Subject: Remote-controlled tracked mower for steep banks

Hello,

We build grounds-care machines and sell them through about forty dealers. Orchard owners and road contractors ask them for a remote-controlled tracked mower, because people still walk behind mowers on banks where they can slip. We expect to sell 300 a year. The works cost should stay near 5,500 euros.

It must mow banks of up to 40 degrees, mostly along the contour, and climb straight up them for short spells. We need a cut at least 800 mm wide, with the height set by radio from 25 mm or lower to 180 mm or higher. On the level it should reach 3.5 km/h. Wet banks must not be torn up, so keep the mean ground pressure below 15 kPa.

It has to fit a trailer bay 1,550 mm long and 1,450 mm wide, pass under branches at 750 mm, and weigh no more than 375 kg with an empty tank. The front end must take a push of 2,000 N at its middle, against a tree or a ramp.

Customers carry petrol. One filling should last 2.5 hours at full load, on a slope too. Our dealers stock 24 V chargers, lamps and controls, so the on-board supply must be 24 V, rated at 1,500 W, and recharge itself while mowing.

The operator stands up to 150 m away. Losing the signal must stop the machine, and a stop control on the machine must stop both travel and engine. Stones have to be held back at the front and rear. It works in rain, dust and wet grass.

Dealers have ordinary hand tools. If there are drive belts, dealers must be able to change them without lifting out the engine.

Regards,
Product manager

**Design reasoning**

**What a 40 degree bank asks for**

I allow 345 kg with fuel, a weight of 3,384 N. With a rolling resistance of 0.08, climbing 40 degrees takes 3,384 x (0.643 + 0.061) = 2,380 N. Across the slope, the track centres stand 572 mm from the middle. The machine would tip only with its centre of gravity above 572 / tan 40 = 682 mm, which is higher than the machine itself. Grip is harder: the lugs need a coefficient of at least tan 40 = 0.84.

**Tracks and a high sprocket**

Each track is 150 mm wide and lies flat for 1,010 mm between its idlers. Mean pressure is 3,384 / (2 x 1.01 x 0.15) = 11 kPa.

A sprocket at idler height would be simpler, but its shaft would lie 118 mm up. The gear case reaches 72 mm below its shaft, so it would drag at 46 mm through grass cut at 180 mm. I put the shaft at 311 mm and let plain idlers take the ground at both ends. There is no suspension, which saves cost and keeps the cutting height steady.

**Electric travel, because the engine moves**

A belt between a fixed engine and a rising deck would have to follow 180 mm of lift. So the engine stands on the deck with its blades, and the belts never change length. A mechanical or hydraulic travel drive would then need shafts or hoses across the same movement. Cables cross it in a loop, and the 24 V supply is wanted anyway.

Each side has a bought 650 W brushless gear motor with a 48:1 gearbox. At 3,000 rpm it gives 2.07 x 48 x 0.9 = 89 N m, with 180 N m at peak. The track's pull acts at 115 mm radius, so 40 degrees needs 2,380 x 0.115 / 2 = 137 N m a side. That is within the peak but above the rating. The rating alone holds about 23 degrees; steeper climbs are for minutes, until the motors warm.

The sprocket has 12 teeth at 60 mm pitch, or 0.72 m a turn. At 4,500 / 48 = 94 rpm that makes 4 km/h. A 12 N m spring brake on each motor holds the machine when power drops: 12 x 48 = 576 N m at the sprocket.

At rated load the motors draw about 2 x 650 / 0.85 = 1,530 W, which the 1.5 kW generator nearly covers. Two 12 V, 20 Ah batteries supply the peaks.

**Two staggered blades**

One 800 mm blade sweeps 800 mm of the deck's length. Two 460 mm blades, 440 mm apart across and 180 mm apart lengthwise, cut 900 mm and sweep only 640 mm of length. They overlap by 20 mm in the cut, and their circles stay 15 mm apart.

The 9.2 kW engine turns them at 3,600 rpm through equal 125 mm pulleys, for a tip speed of 87 m/s. A sprung jockey keeps the slack run near 300 N. The blades are laser-cut from 450 HB wear plate, 5 mm thick, and ground. Sheet flaps and chains guard the front and a rubber curtain the rear.

**Lifting an engine with the deck**

Four cranks with 250 mm arms carry the deck level. It weighs about 100 kg with its engine, an estimate to be checked on a scale. With the arms level that is 981 x 0.25 = 245 N m. Two 1,500 N actuators on levers of 105 mm effective length give 315 N m. Their screws lock themselves.

A link rod on each side works the rear cranks. If the deck grounded at the rear, it would push on these slender rods. The rear hangers therefore have slots that let the deck ride up, by 40 mm at low cuts, without pushing the rods. At the highest cut the engine hangs about 9 mm under the hood, and a heel on each rear crank stops the ride before they meet. A hump that high could still push on a rod; I have yet to compare that push with the rod's buckling load.

**A frame without press tools**

At 300 a year and 5,500 euros, press tools for large panels don't pay. The frame is laser-cut, folded and welded: 4 mm S355 side walls and track beams, joined by 8 mm gussets. A 60 mm square tube behind the deck ties both sides against the twist of skid turns.

The front tube is 80 x 40 x 3 mm in S235. For 2,000 N at the middle of its 956 mm span, the moment is 2,000 x 0.956 / 4 = 478 N m. Over a section modulus of 8,800 mm³ that is about 55 MPa.

The covers are folded sheet, and the hood's louvres are formed on a turret press. Idlers, rollers and the engine's and spindles' pulleys are sand-cast iron and the sprockets ductile iron. Idlers and sprockets have 2 degrees of draft, and only their hubs are machined. Spindles, spacers and blade holders are turned from C45 bar.

**Petrol on a slope**

The tank holds 16 litres. On a flat floor, fuel would run away from the pickup, so the floor is a 30 degree vee with a dip tube over its keel. All but about 2 litres can be drawn at 40 degrees. At an assumed 0.35 kg/kWh, full load burns 3.2 kg an hour, and 14 litres weigh 10.4 kg: about 3.2 hours.

**Wiring and stopping**

Batteries, fuses and controllers sit in a rear box with a sealed lid and filtered cooling air. The aerial stands outside on the top plate, since the steel box would screen it. Battery cable is 25 mm² and the controllers' feeds 16 mm². The stop button drops the contactor, closes the brakes, earths the ignition and blocks the starter relay. The receiver has a fail-safe.

**Assembly and the dealer's bench**

The frame is welded and coated, then gets its wheels, electrics, travel drives and tracks. The deck is built on a bench with its engine and belts, lowered in and pinned to the cranks. Tank, bumper and covers follow.

Belts come out through a covered port under the engine and 170 mm ports over the spindle pulleys, which measure 133 mm. A half-inch bar slackens the jockey.

**Check against the brief**

- Cut: met, 900 mm wide and 20 to 200 mm high.
- Slope: torque met at 137 of 180 N m, for minutes only. Grip, fore-and-aft balance and the engine's lubrication at 40 degrees are to be tested, once I have the centre of gravity and the engine maker's tilt limit.
- Speed: met by calculation, 4 km/h.
- Ground pressure: met, 11 kPa.
- Length: met, about 1,375 mm, or 1,410 mm with the tensioners fully out.
- Width: met, 1,294 mm over the tracks.
- Height: met, 609 mm at the aerial, or 678 mm with the transmitter laid on the hood.
- Mass: met on paper. The budget is 335 kg, the sum of the pieces without a clutch-brake; to be weighed with it.
- Front push: met, about 55 MPa against a yield of 235 MPa.
- Supply: met, 24 V and 1,500 W. Rolling on the level takes 3,384 x 0.08 x 1.1 m/s = 300 W, so it charges while mowing there; steep climbs drain the batteries.
- Running time: about 3.2 hours, to be tested.
- Radio range, signal loss, the stop circuit, thrown stones, rain, dust and wet grass: to be tested.
- Blade stop: missed, the blades coast after the engine stops.
- Belt change: met as drawn, with the engine in place, using spanners and a half-inch bar; to be checked again once the blades have a clutch-brake.
- Volume: the processes need no press tools for large panels, but the hours for 300 a year are still to be worked out.
- Cost: not costed; prices and hours must be summed against 5,500 euros. Folded sheet, bought drives and plain iron castings serve it.

There is no blade clutch or brake, so the blades turn whenever the engine does, coast after a stop and could cut someone who comes to clear the deck. I won't release the mower until a clutch-brake stops them by radio, at the stop button and at a lost signal, with its stopping time tested; it will cost money, weight and room in the belt port. The engine's pulley drives blades and generator together and fills 41 of the 56 mm under the saddle. So I still have to work out a clutch that frees the blades alone, its torque, its room and its wiring.

Some weak spots stay open. The tracks reach 197 mm outside the cut on each side and flatten grass there; the product manager must be asked if that will do. Chains and curtain trail on the ground at the lowest cuts, so their wear needs a trial. Only the deck's weight keeps its rear pins seated, and its bounce is not worked out. The thin wheel spacers limit the axle nuts to 80 N m, which the dealers' manual must state. The laser-cut edges need deburring by hand before coating.

design.py (build123d, millimetres) builds the pieces and their assembly, and ends with product, the parts list, where each made piece names the folder of its shop programs. Its other words: bodies: what moves as one, the first standing still; joins: how the copies of a body hold; joints: a tree, each at 0 in the pose drawn; loops: pins that close a linkage; couples: gears, screws, belts and cables; springs: their two ends; cables: drawn only; order: each copy with the way it comes from, and how far; show: about six seconds of the product at work; yearly: how many are made in a year; spec: the ratings, loads, sizes and flows of such a product; drives: what moves each axis. Part 1 of 4:

FILE: design.py
"""Remote-controlled hybrid tracked slope mower. X runs across to the machine's left, Y to the rear, Z up."""

import math

from build123d import *


SIDES = (-1, 1)  # right, left
UP, DOWN, FRONT, BACK = (0, 0, 1), (0, 0, -1), (0, -1, 0), (0, 1, 0)
BASE = (Align.CENTER, Align.CENTER, Align.MIN)
LEAD = 0.5  # lead-in of seats and shaft ends
CLEAR = {3: 3.4, 4: 4.5, 5: 5.5, 6: 6.6, 8: 9, 10: 11, 12: 13.5, 20: 21}  # clearance holes
PITCH = {3: 0.5, 4: 0.7, 5: 0.8, 6: 1, 8: 1.25, 10: 1.5, 12: 1.75, 20: 2.5}
PIN_PLAY = 0.3  # of a pin in a cut hole
SEAT_PRESS, JOURNAL_PRESS = 0.02, 0.01  # bearing seats are N7, spindle journals k5
CLINCH = {4: (5.4, 0.9, 7.9, 2), 6: (8.7, 0.9, 11, 4), 8: (10.5, 2.2, 12.7, 5.5)}  # self-clinching nuts: hole, shank, diameter, height
CLINCH_HOLE = CLINCH[6][0]

# Tracks, 150 x 60 x 47, and their wheels
TRACK_X, TRACK_W, TRACK_T, TRACK_LINKS = 572, 150, 24, 47
CARCASS, CORD_LINE, HORN_H = 11, 10.6, 22  # measured from the running face
IDLER_Y, IDLER_R, IDLER_RIM = 505, 94, 20
ROLLER_PITCH, ROLLER_R, ROLLER_FLANGE, ROLLER_WAIST = 245, 62, 12, 4
IDLER_Z, ROLLER_Z = TRACK_T + IDLER_R, TRACK_T + ROLLER_R
AXLES = [(-IDLER_Y, IDLER_Z), (IDLER_Y, IDLER_Z), *((k * ROLLER_PITCH, ROLLER_Z) for k in (-1, 0, 1))]
HUB_W, HUB_D, HUB_BORE, HUB_GRIP = 80, 64, 40, 20
AXLE_D, WHEEL_BEARING = 20, (25, 47, 12)  # 6005-2RS
SPACER_D, SPACER_BORE, SPACER_RELIEF, SPACER_LEAD = 30, 20.5, 24.8, 1
WHEEL_PLAY = 0.4  # a side, for folding and coat; the axle nut draws it up
SPROCKET_Y, SPROCKET_Z, SPROCKET_R, SPROCKET_TIP, SPROCKET_TEETH = 378, 311, 104, 113, 12
SPROCKET_RIM, SPROCKET_HUB, SPROCKET_HUB_W = 18, 52, 44
SHAFT_D, SHAFT_PLAY = 25, 0.04  # all keyed shafts
KEY_W, KEY_H, KEY_SEAT, KEY_WAY = 8, 7, 4, 3.3  # DIN 6885 A 8 x 7
DRAFT = 2  # of the sand castings

# Track beams and tensioners
BEAM_W, BEAM_T, BEAM_TOP, BEAM_BOTTOM, BEAM_END = 110, 4, 164, 47, 520
NOSE_Y, NOSE_R, AXLE_SLOT = 538, 38, (463, 555)
FORK_T, FORK_PLAY, FORK_DROP = 5, 0.6, 0.5
FORK_W, FORK_TOP = BEAM_W - 2 * BEAM_T - 2 * FORK_PLAY, BEAM_TOP - BEAM_T - FORK_DROP
LUG_W, LUG_T, FIXED_LUG_Y, FORK_LUG_Y, SCREW_Z = 30, 8, 166, 212, 188
GUSSET_T, GUSSET_PITCH, GUSSET_TOE, GUSSET_TOP = 8, 322, 606, 222

# Chassis
WALL_X, WALL_T, RAIL_Z, RAIL_W, SHELF_Z = 482, 4, 368, 25, 150
SHELF_Y = (-335, 420)  # shelf and sill run on behind the rear tube
SHELF_L = SHELF_Y[1] - SHELF_Y[0]
INSIDE_X = WALL_X - WALL_T
FRONT_Y, REAR_Y, WALL_HEEL, MOTOR_NOTCH = -614, 592, 520, (435, 505)
TUBE_W, TUBE_H, TUBE_T = 40, 80, 3
REAR_TUBE, REAR_TUBE_T, REAR_TUBE_AT = 60, 2, (348, 196)  # ties both track frames, close behind the deck
SILL, SILL_T = (30, 40), 2  # box section under each shelf, which takes the beam's twist to the rear tube
DOUBLER_T, DOUBLER_Y, DOUBLER_Z, DOUBLER_STEP = 6, (296, 490), (160, 354), 42
DRIVE_X = INSIDE_X - DOUBLER_T
CRUSH_SLEEVE = 16  # round each bumper bolt, driven in and welded at both ends
BULKHEAD_T, BULKHEAD_KNEE, BOX_X, BOX_T, BOX_Z, BOX_Y, BOX_SEAM = 3, 410, 432, 2, 228, 712, 0.2
PANEL_Y = REAR_Y + BULKHEAD_T  # the face that carries the electrics
BUMPER_T, BUMPER_H, BUMPER_Z, BUMPER_KNEE, BUMPER_WING, BUMPER_TIP, BUMPER_SWEEP = 8, 80, 326, 490, 150, 54, 17
BUMPER_BOLTS = [(s * 424, RAIL_Z - TUBE_H / 2 + k * 22) for s in SIDES for k in (-1, 1)]

# Top plate, side panels, lid and hood
TOP_Z, TOP_T, TOP_X, TOP_FRONT, TOP_REAR, TOP_NOSE, TOP_CORNER_Y = 516, 2.5, 457, -618, 627, 276, -518
NOSE_FOOT, NOSE_BOLTS, NOSE_ACCESS = 34, [(s * 250, FRONT_Y + TUBE_W / 2 - 2) for s in SIDES], 18  # bolted from below, through the front tube
ROW_X, ROW_Y, ROW_PITCH, ROW_COUNT, ROW_HOLE = (318, 398), 36, 51.5, 16, 10
SIDE_T, SIDE_Y, SIDE_FOOT, SIDE_BOLT_X, SIDE_BOLT_Y = 2, (-68, 393), 24, 468, (-10, 227)
HOOD_X, HOOD_Y, HOOD_L, HOOD_H, HOOD_T, HOOD_BEVEL, HOOD_FOOT = 292, 76, 772, 82, 1.5, 18, 30
LOUVRE, LOUVRE_PITCH, LOUVRE_COUNT, LOUVRE_Y = (62, 13, 4), (80, 43.5), (3, 13), -12  # length, width, height
FOOT_RADIUS, KNOB_HOLE = 10, 7.5
HOOD_SEAM, HOOD_VEE = 2, 1.1  # set back for the corner welds and the top weld
HOOD_KNOBS = [(k * 237, HOOD_Y + e * (HOOD_L / 2 + 19)) for e in (-1, 1) for k in (-1, 0, 1)]
LID_T, LID_FRONT, LID_KNEE, LID_SLOPE, LID_L, LID_LIP = 2, 598, 630, 27, 99, 22
LID_KNOBS, KNOB_STUD = [(k * 404, 613) for k in (-1, 0, 1)], 15
LID_PINS, LID_PIN = [(x / 2, y) for x, y in LID_KNOBS[::2]], (6, 20)  # keep the lid on when its knobs are out
SEAL_W, SEAL_T, SEAL_GAP = 10, 3, 2  # sponge strip, squeezed by a third
LID_TOP = TOP_Z + SEAL_GAP + LID_T
LAMP_X, LAMP_Y, LAMP_Z, LAMP_SIZE = 354, -542, 436, (100, 38, 68)
LAMP_STUB, LAMP_STUB_T, LAMP_STUB_L, LAMP_BOLT_Z = 30, 2, 40, 488
AERIAL, TRANSMITTER, TRANSMITTER_YAW = (329, 533), (190, 352), 14

# Deck lift: two bell cranks a side, tied by a link rod
PIVOT_Y, PIVOT_Z, PIVOT_PITCH, LIFT_RANGE = -364, 318, 380, (-42.3, 1.1)
LEVER_R, LEVER_LEAN, LINK_R, CROSS_TUBE_R, CROSS_TUBE_D, CROSS_TUBE_T = 107, 17, 73, 44, 25, 2.5
ARM_R, ARM_RISE = 250, 7
CRANK_THROAT = 8  # radius between the lever and the link's eye, which clears the actuator's end cap at the lowest cut
HEEL_AT, HEEL_R, HEEL_GAP = 200, 10, 5  # a heel under the arm stops the riding deck before the engine meets the hood
CRANK_X, CRANK_T, CHEEK_X, CHEEK_T, ACTUATOR_X = 418, 8, 448, 6, 437
LINK_X, LINK_D, LINK_BEND, LINK_HOOK, LINK_BACK = 437.5, 10, 12.5, 30, 4
LINK_PIN_AT, LINK_PIN_D, LINK_PIN_L = 23.5, 3, 18  # spring pin through each hook
CRANK_HUB_D, CRANK_HUB_L, CRANK_HUB_X, BUSH = 32, 50, 416, (20, 23, 16.5, 30, 1.5)  # bore, seat, length, flange
STUB_D, STUB_FLANGE, STUB_L, STUB_GROOVE = 45, 10, 68, 63.8
POST_Y, POST_Z, POST_T, CLEVIS = -119, 418, 8, (50, 30, 3, 45)  # width, height, wall, length
ACTUATOR_TUBE, ACTUATOR_ROD_D, ACTUATOR_ROD_L, ACTUATOR_MOTOR = 181, 20, 160, 40
EYE_SLEEVE, EYE_PLAY = 16, 1  # steel sleeve of the actuator's rear eye; the eyes float so far a side

# Deck, at a cutting height of 195
CUT_H, BLADE_DROP, BLADE_L, BLADE_W, BLADE_T, BLADE_BEVEL, BLADE_EDGE, BLADE_STEP = 195, 62, 460, 50, 5, 25, 130, 11
DECK_Z, DECK_X, DECK_T, DECK_FRONT, DECK_REAR, DECK_SKIRT, DECK_LIP = CUT_H + BLADE_DROP, 459, 3, -550, 294, 72, 18
DECK_BACK = 68  # the rear wall reaches below the blades
HANGER_T, HANGER_GAP, HANGER_TAB, HANGER_FLOAT = 8, 2, 24, 3  # the rear pins float lengthwise
HANGER_RIDE = 40  # the deck rides up so far on its rear pins, so that the link rods only pull
HANGER_X = CRANK_X - HANGER_GAP - HANGER_T
FLAP_W, FLAP_T, FLAP_L, FLAP_PITCH, FLAP_COUNT, FLAP_CURL = 97, 1.5, 58, 101, 9, 5.3
FLAP_RIB, FLAP_RIB_PITCH, FLAP_RIB_Z, FLAP_CORNER = (26, 3, 2), 62, -35, 6
FLAP_ROD_D, FLAP_ROD_L, FLAP_ROD_Y, FLAP_ROD_Z = 10, 946, -536, -13
ROD_LUG_X = 1.5 * FLAP_PITCH
CHAIN, CHAIN_LINKS, CHAIN_PITCH, CHAIN_COUNT, CHAIN_Y, CHAIN_ROD_D = (4, 19, 14), 6, 29, 30, -520, 5  # wire, pitch, width
CURTAIN_T, CURTAIN_H, STRIP_T, STRIP_H, CURTAIN_L, CURTAIN_Z = 4, 50, 3, 20, 900, -56
CURTAIN_BOLTS = [k * 210 for k in range(-2, 3)]

# Cutter drive, heights from the deck's top
ENGINE, SPINDLES, GENERATOR = (0, 110), [(-220, 10), (220, -170)], (260.5, 110)
ENGINE_BOLTS = [(s * 80, e * 100) for s in SIDES for e in (-1, 1)]
SADDLE_H, SADDLE_T, SADDLE_X, SADDLE_Y, SADDLE_FOOT, SADDLE_LIP = 60, 4, 345, (-276, 238), 38, 49
SADDLE_BOLTS = [(s * 290, y + e * 24) for s in SIDES for y, e in zip(SADDLE_Y, (-1, 1))]
GENERATOR_EARS, GENERATOR_EAR_T, GENERATOR_PULLEY, GENERATOR_SLIDE = 76, 12, 80, (-20, 12)  # it slides in to take a belt, and out to tighten it
BELT_PORT, GENERATOR_PORT = 170, 140  # a belt passes round its pulley through the port
COVER_T, COVER_LAP, COVER_BOLT_LAP, COVER_TURN = 2, 17, 9, 8  # the turn keeps the bolts clear of shroud and silencer
EXHAUST, TAIL_PIPE, TAIL_PIPE_T, TAIL_PIPE_Z, TAIL_PIPE_HOLE = (-166, -190), 30, 1.5, (-17, 86), 34  # blows out under the deck, into the blades' draught
SPINDLE_BEARING, SPINDLE_SEATS, SPINDLE_COLLAR = (25, 52, 15), (-36, 5), 30  # 6205-2RS
HOUSING_D, HOUSING_Z, HOUSING_FLANGE, HOUSING_FLANGE_T, HOUSING_PCD, HOUSING_BORE = 66, (-43, 20), 108, 10, 88, 46
HOLDER_D, HOLDER_T, HOLDER_PCD, BOSS_D = 80, 12, 54, 44
SHIM = (35, 25, 1)  # DIN 988, between each boss and its bearing's inner ring
HOLDER_TOP, PULLEY_FOOT = SPINDLE_SEATS[0] - SHIM[2], SPINDLE_SEATS[1] + SPINDLE_BEARING[2] + SHIM[2]
PULLEY_D, PULLEY_Z, ENGINE_PULLEY_Z = 125, (23, 46), 5  # pitch diameter
RECESS_D, RECESS_Z = 34, 11  # for the crankshaft's bolt
B_BELT, A_BELT = (14, 11, 4.2, 34.5, 190), (11, 8, 3.3, 14, 118)  # ISO 4184: datum width, height, back over the datum line; level; largest pulley with the narrow groove
GROOVE_ANGLES, GROOVE_SPARE = (34, 38), 4  # ISO 4183: 10.8 under the datum line for B, 8.7 for A
SPINDLE_Z = (-BLADE_DROP + BLADE_T + 0.5, PULLEY_Z[1] - 0.5)
SPINDLE_KEYS, SPINDLE_KEY_L, END_THREAD = (-46, 33), 18, 26
JOCKEY, JOCKEY_PIVOT, JOCKEY_D = (85, -53), (250, -40), 125
JOCKEY_TAIL, JOCKEY_SQUARE, SQUARE_DRIVE = (385, -40), (385, -78), 13  # outside the saddle; a half-inch bar in the square slackens the belt
JOCKEY_ARM_Z, JOCKEY_ARM_T, JOCKEY_HUB, JOCKEY_SLEEVE = 3, 6, (28, 28), 16
JOCKEY_PLAY = 0.5  # end play of the arm, for welding and coat
JOCKEY_SEAT, JOCKEY_BUSH, JOCKEY_PROUD = (26.5, 42.5), 22, 2  # the bearing's bush stands proud of the pulley at both ends
SPRING_POST, SPRING_NECK, SPRING_NECK_Z, SPRING_D, SPRING_WIRE, SPRING_SPAN = (12, 24), 8, 17, 28, 4, 160
SPRING_Z, SPRING_LUG, SPRING_LUG_T = JOCKEY_ARM_Z + JOCKEY_ARM_T + SPRING_NECK_Z, (JOCKEY_TAIL[0], 169), 8
EYE_BOLT = (8, 120, 18, 9)  # DIN 444: thread and eye, length, head, width

# Travel drives
DRIVE_BOLTS, DRIVE_PILOT, DRIVE_FLANGE, DRIVE_CENTRES, DRIVE_SLANT = 64, 62, 16, 167, 45
DRIVE_CASE, DRIVE_MOTOR_L, DRIVE_BRAKE_L, MOTOR_FLANGE = (-87, -32), 130, 38, (110, 14)  # from the doubler's face
MOTOR_CLOCK = -60  # the sockets point down and to the rear

# Fuel tank of 16 litres; its floor is a vee, so that the dip tube draws all but 2 litres on a slope of 45 degrees
TANK_X, TANK_Y, TANK_Z, TANK_T, TANK_END_T, TANK_EAR = 210, (374, 582), (302, 500), 1.5, 2, 34
TANK_SHOULDER, TANK_VEE = 362, 30
KEEL_Z = TANK_SHOULDER - TANK_X * math.tan(math.radians(TANK_VEE))
TANK_BOLTS = [(s * 230, sum(TANK_Z) / 2 + e * 84) for s in SIDES for e in (-1, 1)]
FILLER, NECK_D, NECK_BORE, NECK_H, NECK_THREAD = (170, 535), 48, 40, 40, 16
OUTLET, VENT, OUTLET_D, OUTLET_H, DIP_TUBE = (0, 420), (70, 420), 25, 12, 264

# Electrics: x and z on the bulkhead or the box's rear wall
BATTERY, STRAP_W, STRAP_T, STRAP_FOOT, STRAP_LIP = (181, 77, 167), 30, 2, 30, 20
PAD_GAP, PAD_DROP = 3, 40  # a 5 thick sponge strip lines the strap, and takes up the batteries' tolerance
BATTERY_Y, STRAP_X = BOX_Y - BOX_T - BATTERY[1] / 2, BATTERY[0] + PAD_GAP + STRAP_T
STRAP_FRONT, STRAP_H = BATTERY[1] / 2 + STRAP_T, BATTERY[2] + PAD_GAP + STRAP_T
STRAP_Y = BATTERY_Y - STRAP_FRONT + 3 * STRAP_T + STRAP_W / 2
CONTROLLERS, CONTROLLER = [(s * 330, 276) for s in SIDES], (150, 80, 42)
CONTROLLER_STUDS, CONTROLLER_STUD_Y, CONTROLLER_SOCKETS = 100, -22, {"motor": (0, 8), "brake": (-28, 8), "signal": (28, 8)}
GROMMETS, GROMMET_HOLE = [(s * 340, 352) for s in SIDES], 50
MAINS, POWER, SIGNAL, TWIN, CONDUIT, MOTOR_CABLE, GENERATOR_CABLE = 9, 7, 3, 4.5, 7, 13, 15  # diameters of the leads
BOTH_WAYS = {"motor": (-10, -6, MOTOR_CABLE), "brake": (-7, 14, TWIN), "actuator": (3, 15, TWIN), "lamp": (13, 9, CONDUIT)}  # through a grommet: outward, upward, diameter
GROMMET_WAYS = {-1: {**BOTH_WAYS, "starter": (5, -15, POWER), "earth": (14, -6, POWER), "ignition": (3, 2, TWIN)}, 1: {**BOTH_WAYS, "generator": (9, -8, GENERATOR_CABLE), "aerial": (-16, 7, SIGNAL)}}
STARTER_FUSE, FUSE, CHARGE_FUSE = [(-165, z) for z in (410, 445, 480)]
CONTACTOR, CONTROL_FUSE, REGULATOR, EQUALISER, RECEIVER = (-300, 440), (-385, 470), (-40, 450), (110, 478), (150, 400)
CONTACTOR_SIZE, FUSE_SIZE, CONTROL_FUSE_SIZE = (56, 60, 36), (66, 28, 22), (36, 20, 22)
REGULATOR_SIZE, EQUALISER_SIZE, RECEIVER_SIZE = (110, 70, 26), (70, 44, 16), (52, 30, 20)
CONTACTOR_STUDS, FUSE_STUDS, CONTROL_FUSE_STUDS, REGULATOR_STUDS, STUD_H, SOCKET_L = 32, 44, 20, 90, 8, 16
UNIT_EAR, UNIT_FOOT = 12, 8  # each unit has two tapped ears, and is screwed on from the bulkhead's front
BOARD_AT, BOARD, BOARD_HOLES, STANDOFF = (332, 436), (150, 100, 2), (140, 90), 10
PLUGS = {"supply": (52, -42), "contactor": (34, -42), "engine": (9, -42), "actuators": (-25, -42), "lamps": (-49, -42), "fan": (-68, 5), "right": (68, 2), "left": (68, -16), "receiver": (68, 24)}  # on the board
STOP_BUTTON, MAIN_SWITCH, VOLTMETER, CHARGE_SOCKET, PANEL_HOLE = (-255, 425), (-325, 425), (-385, 425), (-385, 360), 22.3
FAN_AT, AIR_OUTLET, FAN, FAN_SCREWS = (236, 300), (-236, 300), (80, 25), 71.5  # filtered air passes both controllers, below the board
AIR_PORT, AIR_FILTER = 76, (92, 12)
STARTER_BOLTS, THROTTLE, THROTTLE_BOLTS, BOWDEN_AT = [(612, z) for z in (420, 335, 285)], (665, 398), 50, (447, 388)
STARTER_AT, STARTER_LEADS, STARTER_BLOCK, BOWDEN_HOLE, BOWDEN_D = (657, 379), (657, 335), (36, 10), 14, 5
THROTTLE_PIVOT, THROTTLE_LEAN, THROTTLE_SWING = (6, 4, 16), 55, 25
CLIP_X, CLIP_Y = 358, (-380, -40, 280)


def polar(r, degrees):
    return r * math.cos(math.radians(degrees)), r * math.sin(math.radians(degrees))


# Pins of a bell crank, as y and z from its pivot
LEVER_PIN, LINK_PIN, CROSS_TUBE, ARM_PIN = polar(LEVER_R, 90 + LEVER_LEAN), (LINK_BACK, LINK_R), polar(CROSS_TUBE_R, 90 + LEVER_LEAN), polar(ARM_R, ARM_RISE)
HEEL_ROOT = polar(HEEL_AT, ARM_RISE)
HEEL = (HEEL_ROOT[0], DECK_Z + HEEL_GAP + HEEL_R - PIVOT_Z)
PIVOTS = (PIVOT_Y, PIVOT_Y + PIVOT_PITCH)
HANGER_H = PIVOT_Z + ARM_PIN[1] - DECK_Z
HANGERS = [(s * (HANGER_X + HANGER_T / 2), y + ARM_PIN[0]) for s in SIDES for y in PIVOTS]


def at(x, y, z, way=UP, x_dir=None):
    """The place of a copy whose own Z points along way."""
    return Plane((x, y, z), x_dir or ((0, 1, 0) if abs(way[0]) > 0.9 else (1, 0, 0)), way).location


def across(side):
    return (side, 0, 0)


def grid(dx, dy):
    return [(s * dx / 2, e * dy / 2) for s in (-1, 1) for e in (-1, 1)]


def fold(flat, a, b, t, *flanges, r=None):
    """Edge flanges (angle, length) on the corner line a-b. flat is a face of the sheet, with Z into the metal and the sheet left of a-b.
    A positive angle folds toward Z. Gives the last flange's plane: origin in the middle of its corner line, Y along the flange."""
    r = r or t
    for angle, length in flanges:
        start, end = flat.from_local_coords(a), flat.from_local_coords(b)
        span, along = (end - start).length, (end - start).normalized()
        out, sign = along.cross(flat.z_dir), math.copysign(1, angle)
        face_r, back_r = (r + t, r) if angle > 0 else (r, r + t)
        setback = face_r * math.tan(math.radians(abs(angle)) / 2)
        centre, way = Vector(-setback, sign * face_r), Vector(polar(1, angle))
        face, back = ([centre + Vector(polar(radius, angle * k - sign * 90)) for k in (0, 0.5, 1)] for radius in (face_r, back_r))
        profile = Plane(end, out, -along)
        with BuildSketch(profile) as corner:
            Rectangle(setback, t, align=(Align.MAX, Align.MIN))
        extrude(corner.sketch, span, dir=-along, mode=Mode.SUBTRACT)
        with BuildSketch(profile) as flange:
            with BuildLine():
                ThreePointArc(*face)
                Polyline(face[2], way * length, way * length + back[2] - face[2], back[2])
                ThreePointArc(*back)
                Line(back[0], face[0])
            make_face()
        extrude(flange.sketch, span, dir=-along)
        normal = flat.z_dir * way.X - out * way.Y
        flat, a, b = Plane((start + end) / 2, -along, normal), (span / 2, length), (-span / 2, length)
    return flat


def pierce(plane, d, points, depth):
    """Holes of diameter d, from the plane along its Z."""
    with BuildSketch(plane) as holes:
        with Locations(*points):
            Circle(d / 2)
    extrude(holes.sketch, depth, dir=plane.z_dir, mode=Mode.SUBTRACT)


def turn(*points, mode=Mode.ADD):
    """Revolves a half section of (radius, z) about Z."""
    with BuildSketch(Plane.XZ) as half:
        Polygon(*points, align=None)
    revolve(half.sketch, Axis.Z, mode=mode)


def rims(part, *circles):
    """The round edges at (diameter, z)."""
    return [e for e in part.edges().filter_by(GeomType.CIRCLE) if any(abs(2 * e.radius - d) < 0.01 and (e.arc_center - Vector(0, 0, z)).length < 0.01 for d, z in circles)]


def belt_line(wheels):
    """The closed line round wheels (centre, radius), listed anticlockwise; a negative radius presses on the belt's back."""
    spans = []
    for (a, ra), (b, rb) in zip(wheels, wheels[1:] + wheels[:1]):
        gap = Vector(b) - Vector(a)
        normal = math.degrees(math.atan2(gap.Y, gap.X) - math.acos((ra - rb) / gap.length))
        spans.append((Vector(a) + Vector(polar(ra, normal)), Vector(b) + Vector(polar(rb, normal)), normal))
    edges = []
    for (start, end, normal), (leave, _, following), (centre, r) in zip(spans, spans[1:] + spans[:1], wheels[1:] + wheels[:1]):
        wrap = (following - normal) % 360 - 360 * (r < 0)
        edges += [Edge.make_line(start, end), Edge.make_three_point_arc(end, Vector(centre) + Vector(polar(r, normal + wrap / 2)), leave)]
    return Wire(edges)


def station(line, share):
    """A plane on a belt line: X across the belt, Y along it, Z outward."""
    tangent = line.tangent_at(share % 1)
    return Plane(line.position_at(share % 1), UP, tangent.cross(Vector(UP)))


def band(line, section):
    """Sweeps a section of (across, outward) round a belt line."""
    first = station(line, 0)
    with BuildSketch(Plane(first.origin, UP, Vector(UP).cross(first.z_dir))) as profile:
        Polygon(*section, align=None)
    sweep(profile.sketch, line, binormal=None, is_frenet=False)


def lever(*eyes):
    """The taut outline round eyes (centre, radius), listed anticlockwise."""
    return Face(belt_line(list(eyes)))


def lid_knee(depth):
    """Where a face so far under the lid's top begins to slope, as y and z."""
    return LID_KNEE - depth * math.tan(math.radians(LID_SLOPE / 2)), LID_TOP - depth


def under_lid(depth, y):
    knee, z = lid_knee(depth)
    return y, z - (y - knee) * math.tan(math.radians(LID_SLOPE))


# ---------------------------------------------------------------- chassis: one weldment

DRIVE_BOLTS_AT = [(SPROCKET_Y + y, SPROCKET_Z + z) for y, z in grid(DRIVE_BOLTS, DRIVE_BOLTS)]


def make_left_wall():
    """The rail butts on the front tube and is welded to it; the same seam fills the bend relief."""
    face = Plane((WALL_X, 0, 0), (0, 1, 0), (1, 0, 0))
    outer = Plane((WALL_X, 0, 0), (0, 0, 1), (-1, 0, 0))  # X up, Y rearward
    bend, tube_end, chin = 2 * WALL_T, FRONT_Y + TUBE_W, RAIL_Z - TUBE_H
    with BuildPart() as wall:
        with BuildSketch(face):
            Polygon((FRONT_Y, RAIL_Z), (FRONT_Y, chin), (tube_end, chin), (-515, SHELF_Z + bend), (WALL_HEEL, SHELF_Z + bend), (REAR_Y, BOX_Z), (REAR_Y, RAIL_Z), align=None)
            with Locations((SHELF_Y[0], SHELF_Z + WALL_T)):
                Rectangle(SHELF_L, WALL_T, align=Align.MIN)
            with Locations((sum(MOTOR_NOTCH) / 2, RAIL_Z)):
                RectangleRounded(MOTOR_NOTCH[1] - MOTOR_NOTCH[0], 100, 12, mode=Mode.SUBTRACT)
            with Locations((tube_end - WALL_T / 2, RAIL_Z)):
                SlotOverall(28, WALL_T, rotation=90, mode=Mode.SUBTRACT)  # bend relief
            with Locations((-448, 246), (-130, 196)):
                RectangleRounded(132, 46, 18, mode=Mode.SUBTRACT)  # windows for clearing the deck
        extrude(amount=-WALL_T)
        for start, end in ((tube_end, MOTOR_NOTCH[0]), (MOTOR_NOTCH[1], REAR_Y)):
            fold(outer, (RAIL_Z, start), (RAIL_Z, end), WALL_T, (90, RAIL_W))
        fold(outer, (SHELF_Z + WALL_T, SHELF_Y[1]), (SHELF_Z + WALL_T, SHELF_Y[0]), WALL_T, (-90, TRACK_X - BEAM_W / 2 - WALL_X))
        inner = face.offset(-WALL_T)
        pierce(inner, CLEAR[12], [(y, PIVOT_Z) for y in PIVOTS], WALL_T)
        pierce(inner, DRIVE_PILOT + 2, [(SPROCKET_Y, SPROCKET_Z)], WALL_T)
        pierce(inner, CLEAR[10], DRIVE_BOLTS_AT, WALL_T)
        pierce(Plane.XY.offset(RAIL_Z - WALL_T), CLINCH[8][0], [(SIDE_BOLT_X, y) for y in SIDE_BOLT_Y], WALL_T)
    return wall.part


def make_right_wall():
    with BuildPart() as wall:
        add(make_left_wall())
        mirror(about=Plane.YZ, mode=Mode.REPLACE)
    return wall.part


def make_doubler():
    """Inside each wall: centres the gear motor, and takes its pull down to the rear tube and the rear gusset."""
    (front, rear), (low, high), notch = DOUBLER_Y, DOUBLER_Z, MOTOR_NOTCH[0] - DOUBLER_T
    face = Plane.YZ.offset(-DOUBLER_T / 2)
    with BuildPart() as doubler:
        with BuildSketch(face) as outline:
            Polygon((front, low), (rear - DOUBLER_STEP, low), (rear, low + DOUBLER_STEP), (rear, high - DOUBLER_STEP), (notch, high - DOUBLER_STEP), (notch, high), (front, high), align=None)
            fillet(outline.vertices(), 12)
        extrude(amount=DOUBLER_T)
        pierce(face, DRIVE_PILOT + PIN_PLAY, [(SPROCKET_Y, SPROCKET_Z)], DOUBLER_T)
        pierce(face, CLEAR[10], DRIVE_BOLTS_AT, DOUBLER_T)
    return doubler.part


def box_tube(plane, width, height, t, length):
    with BuildSketch(plane) as section:
        RectangleRounded(width, height, 2 * t)
        RectangleRounded(width - 2 * t, height - 2 * t, t, mode=Mode.SUBTRACT)
    extrude(section.sketch, length, dir=plane.z_dir)


def make_front_tube():
    with BuildPart() as tube:
        box_tube(Plane.YZ.offset(-INSIDE_X), TUBE_W, TUBE_H, TUBE_T, 2 * INSIDE_X)
        pierce(Plane.XZ.offset(-TUBE_W / 2), CRUSH_SLEEVE, [(x, z - RAIL_Z + TUBE_H / 2) for x, z in BUMPER_BOLTS], TUBE_W)
        for z, d in ((TUBE_H / 2 - TUBE_T, CLEAR[6]), (-TUBE_H / 2, NOSE_ACCESS)):
            pierce(Plane.XY.offset(z), d, [(x, y - FRONT_Y - TUBE_W / 2) for x, y in NOSE_BOLTS], TUBE_T)
    return tube.part


def make_rear_tube():
    with BuildPart() as tube:
        box_tube(Plane.YZ.offset(-DRIVE_X), REAR_TUBE, REAR_TUBE, REAR_TUBE_T, 2 * DRIVE_X)
        pierce(Plane.XY.offset(-REAR_TUBE / 2), 6, [(0, 0)], REAR_TUBE_T)  # vent and drain
    return tube.part


def make_sill():
    with BuildPart() as sill:
        box_tube(Plane.XZ.offset(-SHELF_Y[1]), *SILL, SILL_T, SHELF_L)
    return sill.part


def unit_screws(centre, pitch):
    return [(centre[0] + s * pitch / 2, centre[1]) for s in (-1, 1)]


CONTROLLER_HOLES = [p for centre in CONTROLLERS for p in unit_screws(centre, CONTROLLER[0] + UNIT_EAR)]
UNITS = [(CONTACTOR, CONTACTOR_SIZE), *((p, FUSE_SIZE) for p in (FUSE, STARTER_FUSE, CHARGE_FUSE)), (CONTROL_FUSE, CONTROL_FUSE_SIZE), (REGULATOR, REGULATOR_SIZE), (EQUALISER, EQUALISER_SIZE), (RECEIVER, RECEIVER_SIZE)]
UNIT_HOLES = [p for centre, size in UNITS for p in unit_screws(centre, size[0] + UNIT_EAR)]
STANDOFFS = [(BOARD_AT[0] + x, BOARD_AT[1] + z) for x, z in grid(*BOARD_HOLES)]


def make_bulkhead():
    face, top, ledge = Plane((0, REAR_Y, 0), (0, 0, 1), BACK), TOP_Z - TOP_T, BOX_X - BOX_T - 1  # X up, Y to the left
    rear = Plane.XZ.offset(-PANEL_Y)
    with BuildPart() as bulkhead:
        with BuildSketch(rear):
            half = [(WALL_X, BOX_Z), (WALL_X, BULKHEAD_KNEE), (ledge, top - 2 * BULKHEAD_T), (ledge, top)]
            Polygon(*half, *((-x, z) for x, z in reversed(half)), align=None)
        extrude(amount=BULKHEAD_T)
        fold(face, (top, -ledge), (top, ledge), BULKHEAD_T, (90, TOP_REAR - REAR_Y))
        for d, points in ((GROMMET_HOLE, GROMMETS), (CLINCH_HOLE, TANK_BOLTS), (CLEAR[5], CONTROLLER_HOLES), (CLEAR[4], UNIT_HOLES), (CLEAR[3], STANDOFFS), (BOWDEN_HOLE, [BOWDEN_AT])):
            pierce(rear, d, points, BULKHEAD_T)
        for d, points in ((CLINCH_HOLE, LID_KNOBS), (CLEAR[8], LID_PINS)):
            pierce(Plane.XY.offset(top - BULKHEAD_T), d, points, BULKHEAD_T)
    return bulkhead.part


STRAP_BOLTS = [(s * (STRAP_X + STRAP_FOOT / 2), STRAP_Y) for s in SIDES]
FAN_HOLES, OUTLET_HOLES = ([(port[0] + x, port[1] + z) for x, z in grid(FAN_SCREWS, FAN_SCREWS)] for port in (FAN_AT, AIR_OUTLET))
SEAL_SEAT = LID_T + SEAL_GAP
BOX_TOP = under_lid(SEAL_SEAT, BOX_Y - BOX_T)[1]


def make_electrical_box():
    """The seams between floor and ends are welded; the reliefs in the rear corners drain it."""
    rear, depth, bend = Plane.XZ.offset(-BOX_Y), BOX_Y - PANEL_Y, 2 * BOX_T
    low, floor_x, flat_y, knee = BOX_Z + bend + 1, BOX_X - bend - 1, BOX_Y - bend - 2, lid_knee(SEAL_SEAT)
    with BuildPart() as box:
        with BuildSketch(rear):
            Polygon((-floor_x, BOX_Z), (floor_x, BOX_Z), (floor_x, low), (BOX_X, low), (BOX_X, BOX_TOP), (-BOX_X, BOX_TOP), (-BOX_X, low), (-floor_x, low), align=None)
        extrude(amount=BOX_T)
        fold(rear, (-floor_x, BOX_Z), (floor_x, BOX_Z), BOX_T, (90, depth))
        for s in SIDES:
            fold(rear, *[(s * BOX_X, low), (s * BOX_X, BOX_TOP)][::s], BOX_T, (90, depth))
            with BuildSketch(Plane.YZ.offset(s * BOX_X)):
                Polygon((PANEL_Y, BOX_Z), (flat_y, BOX_Z), under_lid(SEAL_SEAT, flat_y), knee, (knee[0], TOP_Z - TOP_T), (PANEL_Y, TOP_Z - TOP_T), align=None)
            extrude(amount=-s * BOX_T, dir=(1, 0, 0))
        with BuildSketch(Plane.XY.offset(BOX_Z)):
            with Locations((0, PANEL_Y)):
                Rectangle(2 * (BOX_X - BOX_T - BOX_SEAM), flat_y - PANEL_Y, align=(Align.CENTER, Align.MIN))
        extrude(amount=BOX_T)
        pierce(Plane.XY.offset(BOX_Z), CLEAR[6], STRAP_BOLTS, BOX_T)
        pierce(rear, PANEL_HOLE, [STOP_BUTTON, MAIN_SWITCH, VOLTMETER, CHARGE_SOCKET], BOX_T)
        for d, points in ((AIR_PORT, [FAN_AT, AIR_OUTLET]), (CLEAR[4], FAN_HOLES), (CLINCH[4][0], OUTLET_HOLES)):
            pierce(rear, d, points, BOX_T)
        pierce(Plane.YZ.offset(-BOX_X), CLEAR[6], STARTER_BOLTS, BOX_T)
        pierce(Plane.YZ.offset(-BOX_X), STARTER_BLOCK[0] + 4, [STARTER_LEADS], BOX_T)
        pierce(Plane.YZ.offset(BOX_X - BOX_T), CLEAR[6], unit_screws(THROTTLE, THROTTLE_BOLTS), BOX_T)
    return box.part


def make_track_beam():
    top, half = Plane((0, 0, BEAM_TOP), (1, 0, 0), DOWN), BEAM_W / 2
    with BuildPart() as beam:
        with BuildSketch(top):
            Rectangle(BEAM_W, 2 * BEAM_END)
            for end in (-1, 1):
                Polygon(*((x, end * y) for x, y in [(-20, 378), (20, 378), (20, BEAM_END - 24), (42, BEAM_END), (-42, BEAM_END), (-20, BEAM_END - 24)][::end]), align=None, mode=Mode.SUBTRACT)
                with Locations((0, end * (FORK_LUG_Y + 12))):
                    RectangleRounded(LUG_W + 2, 76, 2, mode=Mode.SUBTRACT)  # the fork's lug slides here
        extrude(amount=BEAM_T)
        for s in SIDES:
            fold(top, *[(s * half, -BEAM_END), (s * half, BEAM_END)][::s], BEAM_T, (90, 3 * BEAM_T))
            with BuildSketch(Plane.YZ.offset(s * half)):
                add(lever(((NOSE_Y, IDLER_Z), NOSE_R - 1), ((-NOSE_Y, IDLER_Z), NOSE_R - 1), ((6 - BEAM_END, BEAM_BOTTOM + 10), 10), ((BEAM_END - 6, BEAM_BOTTOM + 10), 10)))
                with Locations(*((end * sum(AXLE_SLOT) / 2, IDLER_Z) for end in (-1, 1))):
                    SlotCenterToCenter(AXLE_SLOT[1] - AXLE_SLOT[0], CLEAR[20], mode=Mode.SUBTRACT)
                with Locations(*AXLES[2:]):
                    Circle((AXLE_D + PIN_PLAY) / 2, mode=Mode.SUBTRACT)
            extrude(amount=-s * BEAM_T, dir=(1, 0, 0))
    return beam.part


def make_gusset():
    shelf, beam = SHELF_Z + WALL_T, TRACK_X - BEAM_W / 2 - WALL_X
    toe = GUSSET_TOE - WALL_X
    with BuildPart() as gusset:
        with BuildSketch(Plane.XZ):
            Polygon((0, shelf + 6), (6, shelf), (beam, shelf), (beam, BEAM_TOP), (toe, BEAM_TOP), (toe, BEAM_TOP + 8), (toe - 34, SCREW_Z + 6), (0, GUSSET_TOP), align=None)
        extrude(amount=GUSSET_T / 2, both=True)
    return gusset.part


def upright(foot, eye, height, hole, t):
    """A plate that stands on z = 0, with a round eye at the height."""
    with BuildPart() as plate:
        with BuildSketch(Plane.XZ):
            Polygon((-foot / 2, 0), (foot / 2, 0), (eye / 2, height), (-eye / 2, height), align=None)
            with Locations((0, height)):
                Circle(eye / 2)
                Circle(hole / 2, mode=Mode.SUBTRACT)
        extrude(amount=t / 2, both=True)
    return plate.part


def make_beam_lug():
    return upright(LUG_W, LUG_W, SCREW_Z - BEAM_TOP, CLEAR[12], LUG_T)


def make_fork_lug():
    return upright(LUG_W, LUG_W, SCREW_Z - FORK_TOP, CLEAR[12], LUG_T)


def make_actuator_post():
    return upright(36, CLEVIS[1], POST_Z - RAIL_Z, 10 + PIN_PLAY, POST_T)


def make_actuator_clevis():
    width, height, t, length = CLEVIS
    with BuildPart() as clevis:
        box_tube(Plane.XZ.offset(-length / 2), width, height, t, length)
        pierce(Plane.YZ.offset(-width / 2), 10 + PIN_PLAY, [(0, 0)], width)
    return clevis.part


def make_bumper():
    face = Plane((0, 0, 0), (0, 0, 1), BACK)  # X up, Y to the left
    with BuildPart() as bumper:
        with BuildSketch(face):
            Rectangle(BUMPER_H, 2 * BUMPER_KNEE)
        extrude(amount=BUMPER_T)
        for s in SIDES:
            wing = fold(face, *[(BUMPER_H / 2, s * BUMPER_KNEE), (-BUMPER_H / 2, s * BUMPER_KNEE)][::s], BUMPER_T, (BUMPER_SWEEP, 12), r=12)
            with BuildSketch(wing) as tip:
                Polygon(*((s * z, y) for z, y in [(-BUMPER_H / 2, 12), (BUMPER_H / 2, 12), (BUMPER_H / 2, BUMPER_WING), (BUMPER_H / 2 - BUMPER_TIP, BUMPER_WING)][::s]), align=None)
                fillet(tip.vertices().group_by(Axis.Y)[-1], 4)
            extrude(amount=BUMPER_T, dir=wing.z_dir)
        pierce(face, CLEAR[10], [(z - BUMPER_Z, x) for x, z in BUMPER_BOLTS], BUMPER_T)
    return bumper.part

# ---------------------------------------------------------------- running gear


def make_idler_fork():
    """The axle is X; the tongue points to -Y."""
    height, half = FORK_TOP - IDLER_Z, FORK_W / 2
    top, web, tongue = Plane((0, 0, height), (1, 0, 0), DOWN), (IDLER_R + 6, IDLER_R + 66), IDLER_Y - FORK_LUG_Y + 8
    with BuildPart() as fork:
        with BuildSketch(top):
            right = [(half, web[0]), (half, web[1]), (half - 12, web[1]), (20, web[1] + 30), (20, tongue)]
            Polygon(*right, *((-x, y) for x, y in reversed(right)), align=None)
        extrude(amount=FORK_T)
        for s in SIDES:
            fold(top, *[(s * half, web[0]), (s * half, web[1])][::s], FORK_T, (90, height + 12))
            with BuildSketch(Plane.YZ.offset(s * half)):
                Polygon((-web[1], -12), (-web[0], -24), (0, -24), (0, 24), (-web[1], 24), align=None)
                Circle(24)
                Circle((AXLE_D + PIN_PLAY) / 2, mode=Mode.SUBTRACT)
            extrude(amount=-s * FORK_T, dir=(1, 0, 0))
    return fork.part


def bearing_seats():
    """Bores a wheel for two 6005 bearings, each against a shoulder."""
    seat, width = WHEEL_BEARING[1] - SEAT_PRESS, WHEEL_BEARING[2]
    half = [(seat / 2 + LEAD, HUB_W / 2), (seat / 2, HUB_W / 2 - LEAD), (seat / 2, HUB_W / 2 - width), (HUB_BORE / 2, HUB_W / 2 - width)]
    turn((0, HUB_W / 2), *half, *((r, -z) for r, z in reversed(half)), (0, -HUB_W / 2), mode=Mode.SUBTRACT)


def drafted(height):
    return height * math.tan(math.radians(DRAFT))


def wheel_body(hub_r, hub_w, web, rim_r, outer_r, rim_w):
    """Hub, web and rim of a cast wheel, drafted from its middle plane."""
    half = [(0, hub_w / 2), (hub_r, hub_w / 2), (hub_r + drafted(hub_w / 2), web / 2), (rim_r, web / 2), (rim_r + 1.5, rim_w / 2), (outer_r - drafted(rim_w / 2), rim_w / 2)]
    with BuildSketch(Plane.XZ) as section:
        Polygon(*reversed([*half, (outer_r, 0), *((r, -z) for r, z in reversed(half))]), align=None)
        fillet([v for v in section.vertices() if abs(abs(v.Y) - web / 2) < 0.01], 3)
    revolve(section.sketch, Axis.Z)


def idler_casting(stock=0):
    with BuildPart() as casting:
        wheel_body(HUB_D / 2 + 2.5, HUB_W + 2 * stock, 10, IDLER_R - 14, IDLER_R, IDLER_RIM)
        with BuildSketch():
            with PolarLocations(58, 5):
                Circle(14)
        extrude(amount=IDLER_RIM / 2, both=True, taper=-DRAFT, mode=Mode.SUBTRACT)
    return casting.part


def make_idler():
    with BuildPart() as idler:
        add(idler_casting())
        turn((HUB_D / 2, HUB_W / 2 - HUB_GRIP), (HUB_D, HUB_W / 2 - HUB_GRIP), (HUB_D, HUB_W / 2), (HUB_D / 2, HUB_W / 2), mode=Mode.SUBTRACT)  # turned grip
        bearing_seats()
    return idler.part


def roller_casting(stock=0):
    """Two flanges that run on either side of the track's horns."""
    edge, inner = HUB_W / 2 + 2 * stock, HUB_W / 2 - ROLLER_FLANGE
    slope = ROLLER_WAIST / (ROLLER_R - HUB_D / 2)
    half = [(0, edge), (ROLLER_R + stock, edge), (ROLLER_R + stock, inner + stock * slope), (HUB_D / 2, inner - ROLLER_WAIST)]
    with BuildPart() as casting:
        with BuildSketch(Plane.XZ) as section:
            Polygon(*reversed([*half, *((r, -z) for r, z in reversed(half))]), align=None)
            fillet([v for v in section.vertices() if abs(v.X - HUB_D / 2) < 0.01], 5)
        revolve(axis=Axis.Z)
    return casting.part


def make_roller():
    with BuildPart() as roller:
        add(roller_casting())
        bearing_seats()
        chamfer(rims(roller, *((2 * ROLLER_R, e * HUB_W / 2) for e in (-1, 1))), 1)
    return roller.part


def keyway(z0, z1):
    """DIN 6885 keyway in a hub, toward +X."""
    with Locations((0, 0, z0)):
        Box(SHAFT_D / 2 + KEY_WAY, KEY_W, z1 - z0, align=(Align.MIN, Align.CENTER, Align.MIN), mode=Mode.SUBTRACT)


def keyed_bore(z0, z1):
    r = SHAFT_D / 2
    turn((0, z0), (r + LEAD, z0), (r, z0 + LEAD), (r, z1 - LEAD), (r + LEAD, z1), (0, z1), mode=Mode.SUBTRACT)
    keyway(z0, z1)


def sprocket_casting(stock=0):
    rim_r = SPROCKET_R - 17
    with BuildPart() as casting:
        wheel_body(SPROCKET_HUB / 2, SPROCKET_HUB_W + 2 * stock, 11, rim_r, SPROCKET_R, SPROCKET_RIM)
        with BuildSketch() as windows:
            Circle(rim_r - 4)
            Circle(SPROCKET_HUB / 2 + 8, mode=Mode.SUBTRACT)
            with PolarLocations(0, 4, 45):
                Polygon((0, -11), (rim_r, -17), (rim_r, 17), (0, 11), align=None, mode=Mode.SUBTRACT)  # spokes
            fillet(windows.vertices(), 7)
        extrude(amount=SPROCKET_RIM / 2, both=True, taper=-DRAFT, mode=Mode.SUBTRACT)
        with BuildSketch() as teeth:
            with PolarLocations(0, SPROCKET_TEETH):
                Polygon((SPROCKET_R - 6, -14), (SPROCKET_TIP, -6), (SPROCKET_TIP, 6), (SPROCKET_R - 6, 14), align=None)
            fillet([v for v in teeth.vertices() if Vector(v).length > SPROCKET_R], 3)
        extrude(amount=SPROCKET_RIM / 2 - 1, both=True, taper=DRAFT)
    return casting.part


def make_sprocket():
    with BuildPart() as sprocket:
        add(sprocket_casting())
        keyed_bore(-SPROCKET_HUB_W / 2, SPROCKET_HUB_W / 2)
    return sprocket.part


def sleeve(d, bore, length):
    with BuildPart() as tube:
        Cylinder(d / 2, length, align=BASE)
        Cylinder(bore / 2, length, align=BASE, mode=Mode.SUBTRACT)
    return tube.part


BEARING_GAP = HUB_W - 2 * WHEEL_BEARING[2]
ROLLER_GAP, IDLER_GAP = (BEAM_W - HUB_W) / 2 - BEAM_T - WHEEL_PLAY, (FORK_W - HUB_W) / 2 - FORK_T - WHEEL_PLAY


def make_crush_sleeve():
    return sleeve(CRUSH_SLEEVE, CLEAR[10], TUBE_W)


def top_hat(head):
    """Pressed into a wheel bearing as far as its head; the two of a wheel meet in its middle, at z = 0, and guide the axle bolt."""
    seat, face, land = (WHEEL_BEARING[0] + JOURNAL_PRESS) / 2, HUB_W / 2, BEARING_GAP / 2
    bore, relief, r = SPACER_BORE / 2, SPACER_RELIEF / 2, SPACER_D / 2
    with BuildPart() as spacer:
        turn((bore, 0), (relief, 0), (relief, land - LEAD), (seat, land), (seat, face), (r, face), (r, face + head), (bore, face + head))
        chamfer(rims(spacer, (SPACER_BORE, 0), (SPACER_RELIEF, 0)), LEAD)
        chamfer(rims(spacer, (SPACER_BORE, face + head), (SPACER_D, face + head)), SPACER_LEAD)
    return spacer.part


def make_roller_spacer():
    return top_hat(ROLLER_GAP)


def make_idler_spacer():
    return top_hat(IDLER_GAP)


# ---------------------------------------------------------------- covers


def make_top_plate():
    top = Plane((0, 0, TOP_Z), (0, 1, 0), DOWN)  # X rearward, Y to the left
    under = Plane.XY.offset(TOP_Z - TOP_T)
    with BuildPart() as plate:
        with BuildSketch(under) as outline:
            half = [(TOP_NOSE, TOP_FRONT), (TOP_NOSE, TOP_FRONT + 2 * TOP_T), (TOP_X, TOP_CORNER_Y), (TOP_X, TOP_REAR)]
            Polygon(*half, *((-x, y) for x, y in reversed(half)), align=None)
            fillet([v for v in outline.vertices() if abs(v.Y - TOP_CORNER_Y) < 0.01], 60)
            fillet(outline.vertices().group_by(Axis.Y)[-1], 35)
            with Locations((0, HOOD_Y)):
                RectangleRounded(2 * HOOD_X - 40, HOOD_L - 40, 20, mode=Mode.SUBTRACT)  # the engine rises through here
            with Locations(*((s * x, ROW_Y) for s in SIDES for x in ROW_X)), GridLocations(0, ROW_PITCH, 1, ROW_COUNT):
                Circle(ROW_HOLE / 2, mode=Mode.SUBTRACT)
        extrude(amount=TOP_T)
        fold(top, (TOP_FRONT, TOP_NOSE), (TOP_FRONT, -TOP_NOSE), TOP_T, (90, TOP_Z - RAIL_Z), (90, NOSE_FOOT))
        pierce(under, CLINCH_HOLE, HOOD_KNOBS, TOP_T)
        pierce(under, CLEAR[6], LID_KNOBS + LID_PINS, TOP_T)
        pierce(under, NECK_D + 8, [FILLER], TOP_T)
        pierce(Plane.XY.offset(RAIL_Z), CLINCH_HOLE, NOSE_BOLTS, TOP_T)
    return plate.part


def make_left_panel():
    outer, foot = Plane((TOP_X, 0, 0), (0, 0, 1), (-1, 0, 0)), RAIL_Z + SIDE_T  # X up, Y rearward
    with BuildPart() as panel:
        with BuildSketch(outer):
            with Locations((foot, SIDE_Y[0])):
                Rectangle(TOP_Z - TOP_T - foot, SIDE_Y[1] - SIDE_Y[0], align=Align.MIN)
        extrude(amount=SIDE_T)
        fold(outer, (foot, SIDE_Y[1]), (foot, SIDE_Y[0]), SIDE_T, (-90, SIDE_FOOT))
        pierce(Plane.XY.offset(RAIL_Z), CLEAR[8], [(SIDE_BOLT_X, y) for y in SIDE_BOLT_Y], SIDE_T)
    return panel.part


def make_right_panel():
    with BuildPart() as panel:
        add(make_left_panel())
        mirror(about=Plane.YZ, mode=Mode.REPLACE)
    return panel.part


def make_lamp_bracket():
    with BuildPart() as bracket:
        box_tube(Plane.XY, LAMP_STUB, LAMP_STUB, LAMP_STUB_T, LAMP_STUB_L)
        pierce(Plane.YZ.offset(-LAMP_STUB / 2), CLEAR[8], [(0, LAMP_BOLT_Z + LAMP_STUB_L + TOP_T - TOP_Z)], LAMP_STUB)
    return bracket.part


HOOD_SLANT, HOOD_SETBACK = HOOD_BEVEL * math.sqrt(2), 2 * HOOD_T * math.tan(math.radians(22.5))


def hood_shell():
    """Top and sides of the hood, standing on z = 0; the bevels are mitred for the ends."""
    top, foot = Plane((0, 0, HOOD_H), (1, 0, 0), DOWN), HOOD_SLANT - HOOD_SETBACK
    x, short, wide = HOOD_X - HOOD_BEVEL, HOOD_L / 2 - HOOD_BEVEL - HOOD_VEE, HOOD_L / 2 - HOOD_SEAM
    with BuildPart() as hood:
        with BuildSketch(top):
            Rectangle(2 * x, 2 * short)
        extrude(amount=HOOD_T)
        for s in SIDES:
            bevel = fold(top, (s * x, -s * short), (s * x, s * short), HOOD_T, (45, 2 * HOOD_SETBACK))
            with BuildSketch(bevel):
                Polygon((-short, HOOD_SETBACK), (short, HOOD_SETBACK), (wide, foot), (wide, HOOD_SLANT), (-wide, HOOD_SLANT), (-wide, foot), align=None)
            extrude(amount=HOOD_T, dir=bevel.z_dir)
            fold(bevel, (wide, HOOD_SLANT), (-wide, HOOD_SLANT), HOOD_T, (45, HOOD_H - HOOD_BEVEL))
    return hood.part


def make_hood_end():
    """Wall, bevel and foot; its seams to the hood are welded and ground."""
    wide, short, shoulder = HOOD_X - HOOD_SEAM, HOOD_X - HOOD_SEAM - HOOD_BEVEL, HOOD_H - HOOD_BEVEL
    with BuildPart() as end:
        with BuildSketch(Plane.XZ):
            Polygon((-wide, HOOD_T), (wide, HOOD_T), (wide, shoulder), (-wide, shoulder), align=None)
        extrude(amount=HOOD_T)
        bevel = fold(Plane.XZ, (wide, shoulder), (-wide, shoulder), HOOD_T, (45, HOOD_SLANT))
        with BuildSketch(bevel):
            Polygon((wide, HOOD_SETBACK), (wide, HOOD_SLANT), (short, HOOD_SLANT), align=None)
            mirror(about=Plane.YZ)
        extrude(amount=HOOD_T, dir=bevel.z_dir, mode=Mode.SUBTRACT)
        fold(Plane.XZ, (-wide, HOOD_T), (wide, HOOD_T), HOOD_T, (-90, HOOD_FOOT))
        fillet(end.edges().filter_by(Axis.Z).group_by(Axis.Y)[-1], FOOT_RADIUS)
        pierce(Plane.XY, KNOB_HOLE, [(x, y - HOOD_Y - HOOD_L / 2) for x, y in HOOD_KNOBS if y > HOOD_Y], HOOD_T)
    return end.part


def louvre_form(z):
    """The room under a louvre whose root lies at z; it is open toward +Y."""
    length, width, height = LOUVRE
    with BuildPart() as form:
        with BuildSketch(Plane.YZ):
            Polygon((-width / 2, z - HOOD_T), (width / 2, z - HOOD_T), (width / 2, z + height), (-width / 2, z), align=None)
        extrude(amount=length / 2, both=True)
        with BuildSketch(Plane.XZ):
            with Locations((0, z)):
                Trapezoid(length, height, 45, align=(Align.CENTER, Align.MIN))
                Rectangle(length, HOOD_T, align=(Align.CENTER, Align.MAX))
        extrude(amount=width, both=True, mode=Mode.INTERSECT)
    return form.part


def make_hood():
    raised, room = louvre_form(HOOD_H), louvre_form(HOOD_H - HOOD_T)
    with BuildPart() as hood:
        add(hood_shell())
        with Locations((0, LOUVRE_Y)), GridLocations(*LOUVRE_PITCH, *LOUVRE_COUNT):
            add(raised)
            add(room, mode=Mode.SUBTRACT)
    return hood.part


def make_box_lid():
    top = Plane((0, 0, LID_TOP), (0, 1, 0), DOWN)  # X rearward, Y to the left
    half = BOX_X + LID_T
    with BuildPart() as lid:
        with BuildSketch(top):
            with Locations((LID_FRONT, 0)):
                Rectangle(LID_KNEE - LID_FRONT, 2 * half, align=(Align.MIN, Align.CENTER))
        extrude(amount=LID_T)
        fold(top, (LID_KNEE, -half), (LID_KNEE, half), LID_T, (LID_SLOPE, LID_L), (90 - LID_SLOPE, LID_LIP))
        pierce(top, CLEAR[6], [(y, x) for x, y in LID_KNOBS], LID_T)
    return lid.part


def make_battery_strap():
    lip, front = STRAP_X - 3 * STRAP_T, STRAP_W / 2 + 3 * STRAP_T
    top = Plane((0, 0, STRAP_H), (1, 0, 0), DOWN)
    with BuildPart() as strap:
        with BuildSketch(top):
            Rectangle(2 * STRAP_X, STRAP_W)
            Rectangle(2 * lip, front, align=(Align.CENTER, Align.MIN))
        extrude(amount=STRAP_T)
        fold(top, (lip, front), (-lip, front), STRAP_T, (90, STRAP_LIP))
        for s in SIDES:
            fold(top, *[(s * STRAP_X, -STRAP_W / 2), (s * STRAP_X, STRAP_W / 2)][::s], STRAP_T, (90, STRAP_H - STRAP_T), (-90, STRAP_FOOT))
        pierce(Plane.XY, CLEAR[6], [(x, 0) for x, _ in STRAP_BOLTS], STRAP_T)
    return strap.part


def make_control_board():
    with BuildPart() as board:
        Box(*BOARD, align=BASE)
        pierce(Plane.XY, 3.2, grid(*BOARD_HOLES), BOARD[2])
    return board.part


# ---------------------------------------------------------------- deck lift


def make_bell_crank():
    """Lies in the YZ plane, about its pivot."""
    with BuildPart() as crank:
        with BuildSketch(Plane.YZ) as outline:
            for eye in ((ARM_PIN, 16), (LINK_PIN, 13), (LEVER_PIN, 15)):
                add(lever(((0, 0), 26), eye))
            add(lever((HEEL_ROOT, 16), (HEEL, HEEL_R)))
            fillet(outline.vertices().sort_by_distance(LINK_PIN)[0], CRANK_THROAT)
        extrude(amount=CRANK_T / 2, both=True)
        for d, centre in ((CRANK_HUB_D + 0.2, (0, 0)), (CROSS_TUBE_D + 0.2, CROSS_TUBE), (LINK_D + PIN_PLAY, LINK_PIN), (10 + PIN_PLAY, LEVER_PIN), (12 + PIN_PLAY, ARM_PIN)):
            pierce(Plane.YZ.offset(-CRANK_T / 2), d, [centre], CRANK_T)
    return crank.part


def make_lever_cheek():
    with BuildPart() as cheek:
        with BuildSketch(Plane.YZ):
            add(lever((CROSS_TUBE, 19), (LEVER_PIN, 14)))
        extrude(amount=CHEEK_T / 2, both=True)
        for d, centre in ((CROSS_TUBE_D + 0.2, CROSS_TUBE), (10 + PIN_PLAY, LEVER_PIN)):
            pierce(Plane.YZ.offset(-CHEEK_T / 2), d, [centre], CHEEK_T)
    return cheek.part


CROSS_TUBE_L = 2 * (CHEEK_X + CHEEK_T)


def make_cross_tube():
    return sleeve(CROSS_TUBE_D, CROSS_TUBE_D - 2 * CROSS_TUBE_T, CROSS_TUBE_L)


def make_crank_hub():
    with BuildPart() as hub:
        add(sleeve(CRANK_HUB_D, BUSH[1], CRANK_HUB_L))
        chamfer(hub.edges().filter_by(GeomType.CIRCLE), LEAD)
    return hub.part


STUB_JOURNAL, STUB_THREAD, CIRCLIP = BUSH[0] - 0.05, 20, (19, 1.3)  # DIN 471 groove


def tapped(d, z, depth, way):
    """A blind thread on the axis, from z along way, with its core hole and drill point."""
    core, drilled = (d - PITCH[d]) / 2, depth + 3 * PITCH[d]
    points = [(0, 0), (d / 2, 0), (d / 2, depth), (core, depth), (core, drilled), (0, drilled + core * math.tan(math.radians(20)))]
    turn(*[(r, z + way * h) for r, h in points][::way], mode=Mode.SUBTRACT)


def make_pivot_stub():
    with BuildPart() as stub:
        Cylinder(STUB_D / 2, STUB_FLANGE, align=BASE)
        Cylinder(STUB_JOURNAL / 2, STUB_L, align=BASE)
        chamfer(rims(stub, (STUB_JOURNAL, STUB_L)), LEAD)
        turn((CIRCLIP[0] / 2, STUB_GROOVE), (STUB_D, STUB_GROOVE), (STUB_D, STUB_GROOVE + CIRCLIP[1]), (CIRCLIP[0] / 2, STUB_GROOVE + CIRCLIP[1]), mode=Mode.SUBTRACT)
        tapped(12, 0, STUB_THREAD, 1)
    return stub.part


def make_link_rod():
    """Runs along Y; the hooks point to +X. Hardened and tempered: a hook yields at a pull of 5400 N, and lifting the machine by the deck's nose gives 4200."""
    with BuildPart() as rod:
        with BuildLine() as line:
            FilletPolyline((LINK_HOOK, 0), (0, 0), (0, PIVOT_PITCH), (LINK_HOOK, PIVOT_PITCH), radius=LINK_BEND)
        with BuildSketch(Plane.YZ.offset(LINK_HOOK)):
            Circle(LINK_D / 2)
        sweep(path=line.line)
        pierce(Plane.XY.offset(-LINK_D / 2), LINK_PIN_D, [(LINK_PIN_AT, y) for y in (0, PIVOT_PITCH)], LINK_D)
    return rod.part


def make_deck_hanger():
    """Its tab locates it in the deck for welding."""
    with BuildPart() as hanger:
        add(upright(46, 32, HANGER_H, 12 + PIN_PLAY, HANGER_T))
        Box(HANGER_TAB, HANGER_T, DECK_T, align=(Align.CENTER, Align.CENTER, Align.MAX))
    return hanger.part


def make_slotted_hanger():
    """It hangs on its pin by the slot's upper end; the pin's washer spans the slot."""
    hole = 12 + PIN_PLAY
    with BuildPart() as hanger:
        add(make_deck_hanger())
        with BuildSketch(Plane.XZ):
            with Locations((0, HANGER_H - HANGER_RIDE / 2)):
                RectangleRounded(hole + 2 * HANGER_FLOAT, hole + HANGER_RIDE, hole / 2)
        extrude(amount=HANGER_T, both=True, mode=Mode.SUBTRACT)
    return hanger.part


# ---------------------------------------------------------------- deck


def housing_bolts(centre):
    return [(centre[0] + x, centre[1] + y) for x, y in (polar(HOUSING_PCD / 2, 45 + 90 * k) for k in range(4))]


def cover_bolts(centre, port, *angles):
    return [(centre[0] + x, centre[1] + y) for x, y in (polar(port / 2 + COVER_BOLT_LAP, a) for a in angles)]


def round_cover_bolts(centre):
    return cover_bolts(centre, BELT_PORT, *(90 + COVER_TURN + 120 * k for k in range(3)))


def drive_port(lap=0):
    """The opening under the pulleys of engine and generator."""
    return lever((ENGINE, BELT_PORT / 2 + lap), (GENERATOR, GENERATOR_PORT / 2 + lap))


DECK_COVER_BOLTS = cover_bolts(ENGINE, BELT_PORT, 90, 180, 270) + cover_bolts(GENERATOR, GENERATOR_PORT, -90, 0, 90)
SADDLE_COVER_BOLTS = [p for centre in SPINDLES for p in round_cover_bolts(centre)]


def make_belt_cover():
    with BuildPart() as cover:
        Cylinder(BELT_PORT / 2 + COVER_LAP, COVER_T, align=BASE)
        pierce(Plane.XY, CLEAR[6], round_cover_bolts((0, 0)), COVER_T)
    return cover.part


def make_drive_cover():
    with BuildPart() as cover:
        with BuildSketch():
            add(drive_port(COVER_LAP))
        extrude(amount=COVER_T)
        pierce(Plane.XY, CLEAR[6], DECK_COVER_BOLTS, COVER_T)
    return cover.part


def make_spring_lug():
    return upright(36, 24, SPRING_Z, CLEAR[EYE_BOLT[0]], SPRING_LUG_T)


def make_tail_pipe():
    return sleeve(TAIL_PIPE, TAIL_PIPE - 2 * TAIL_PIPE_T, TAIL_PIPE_Z[1] - TAIL_PIPE_Z[0])
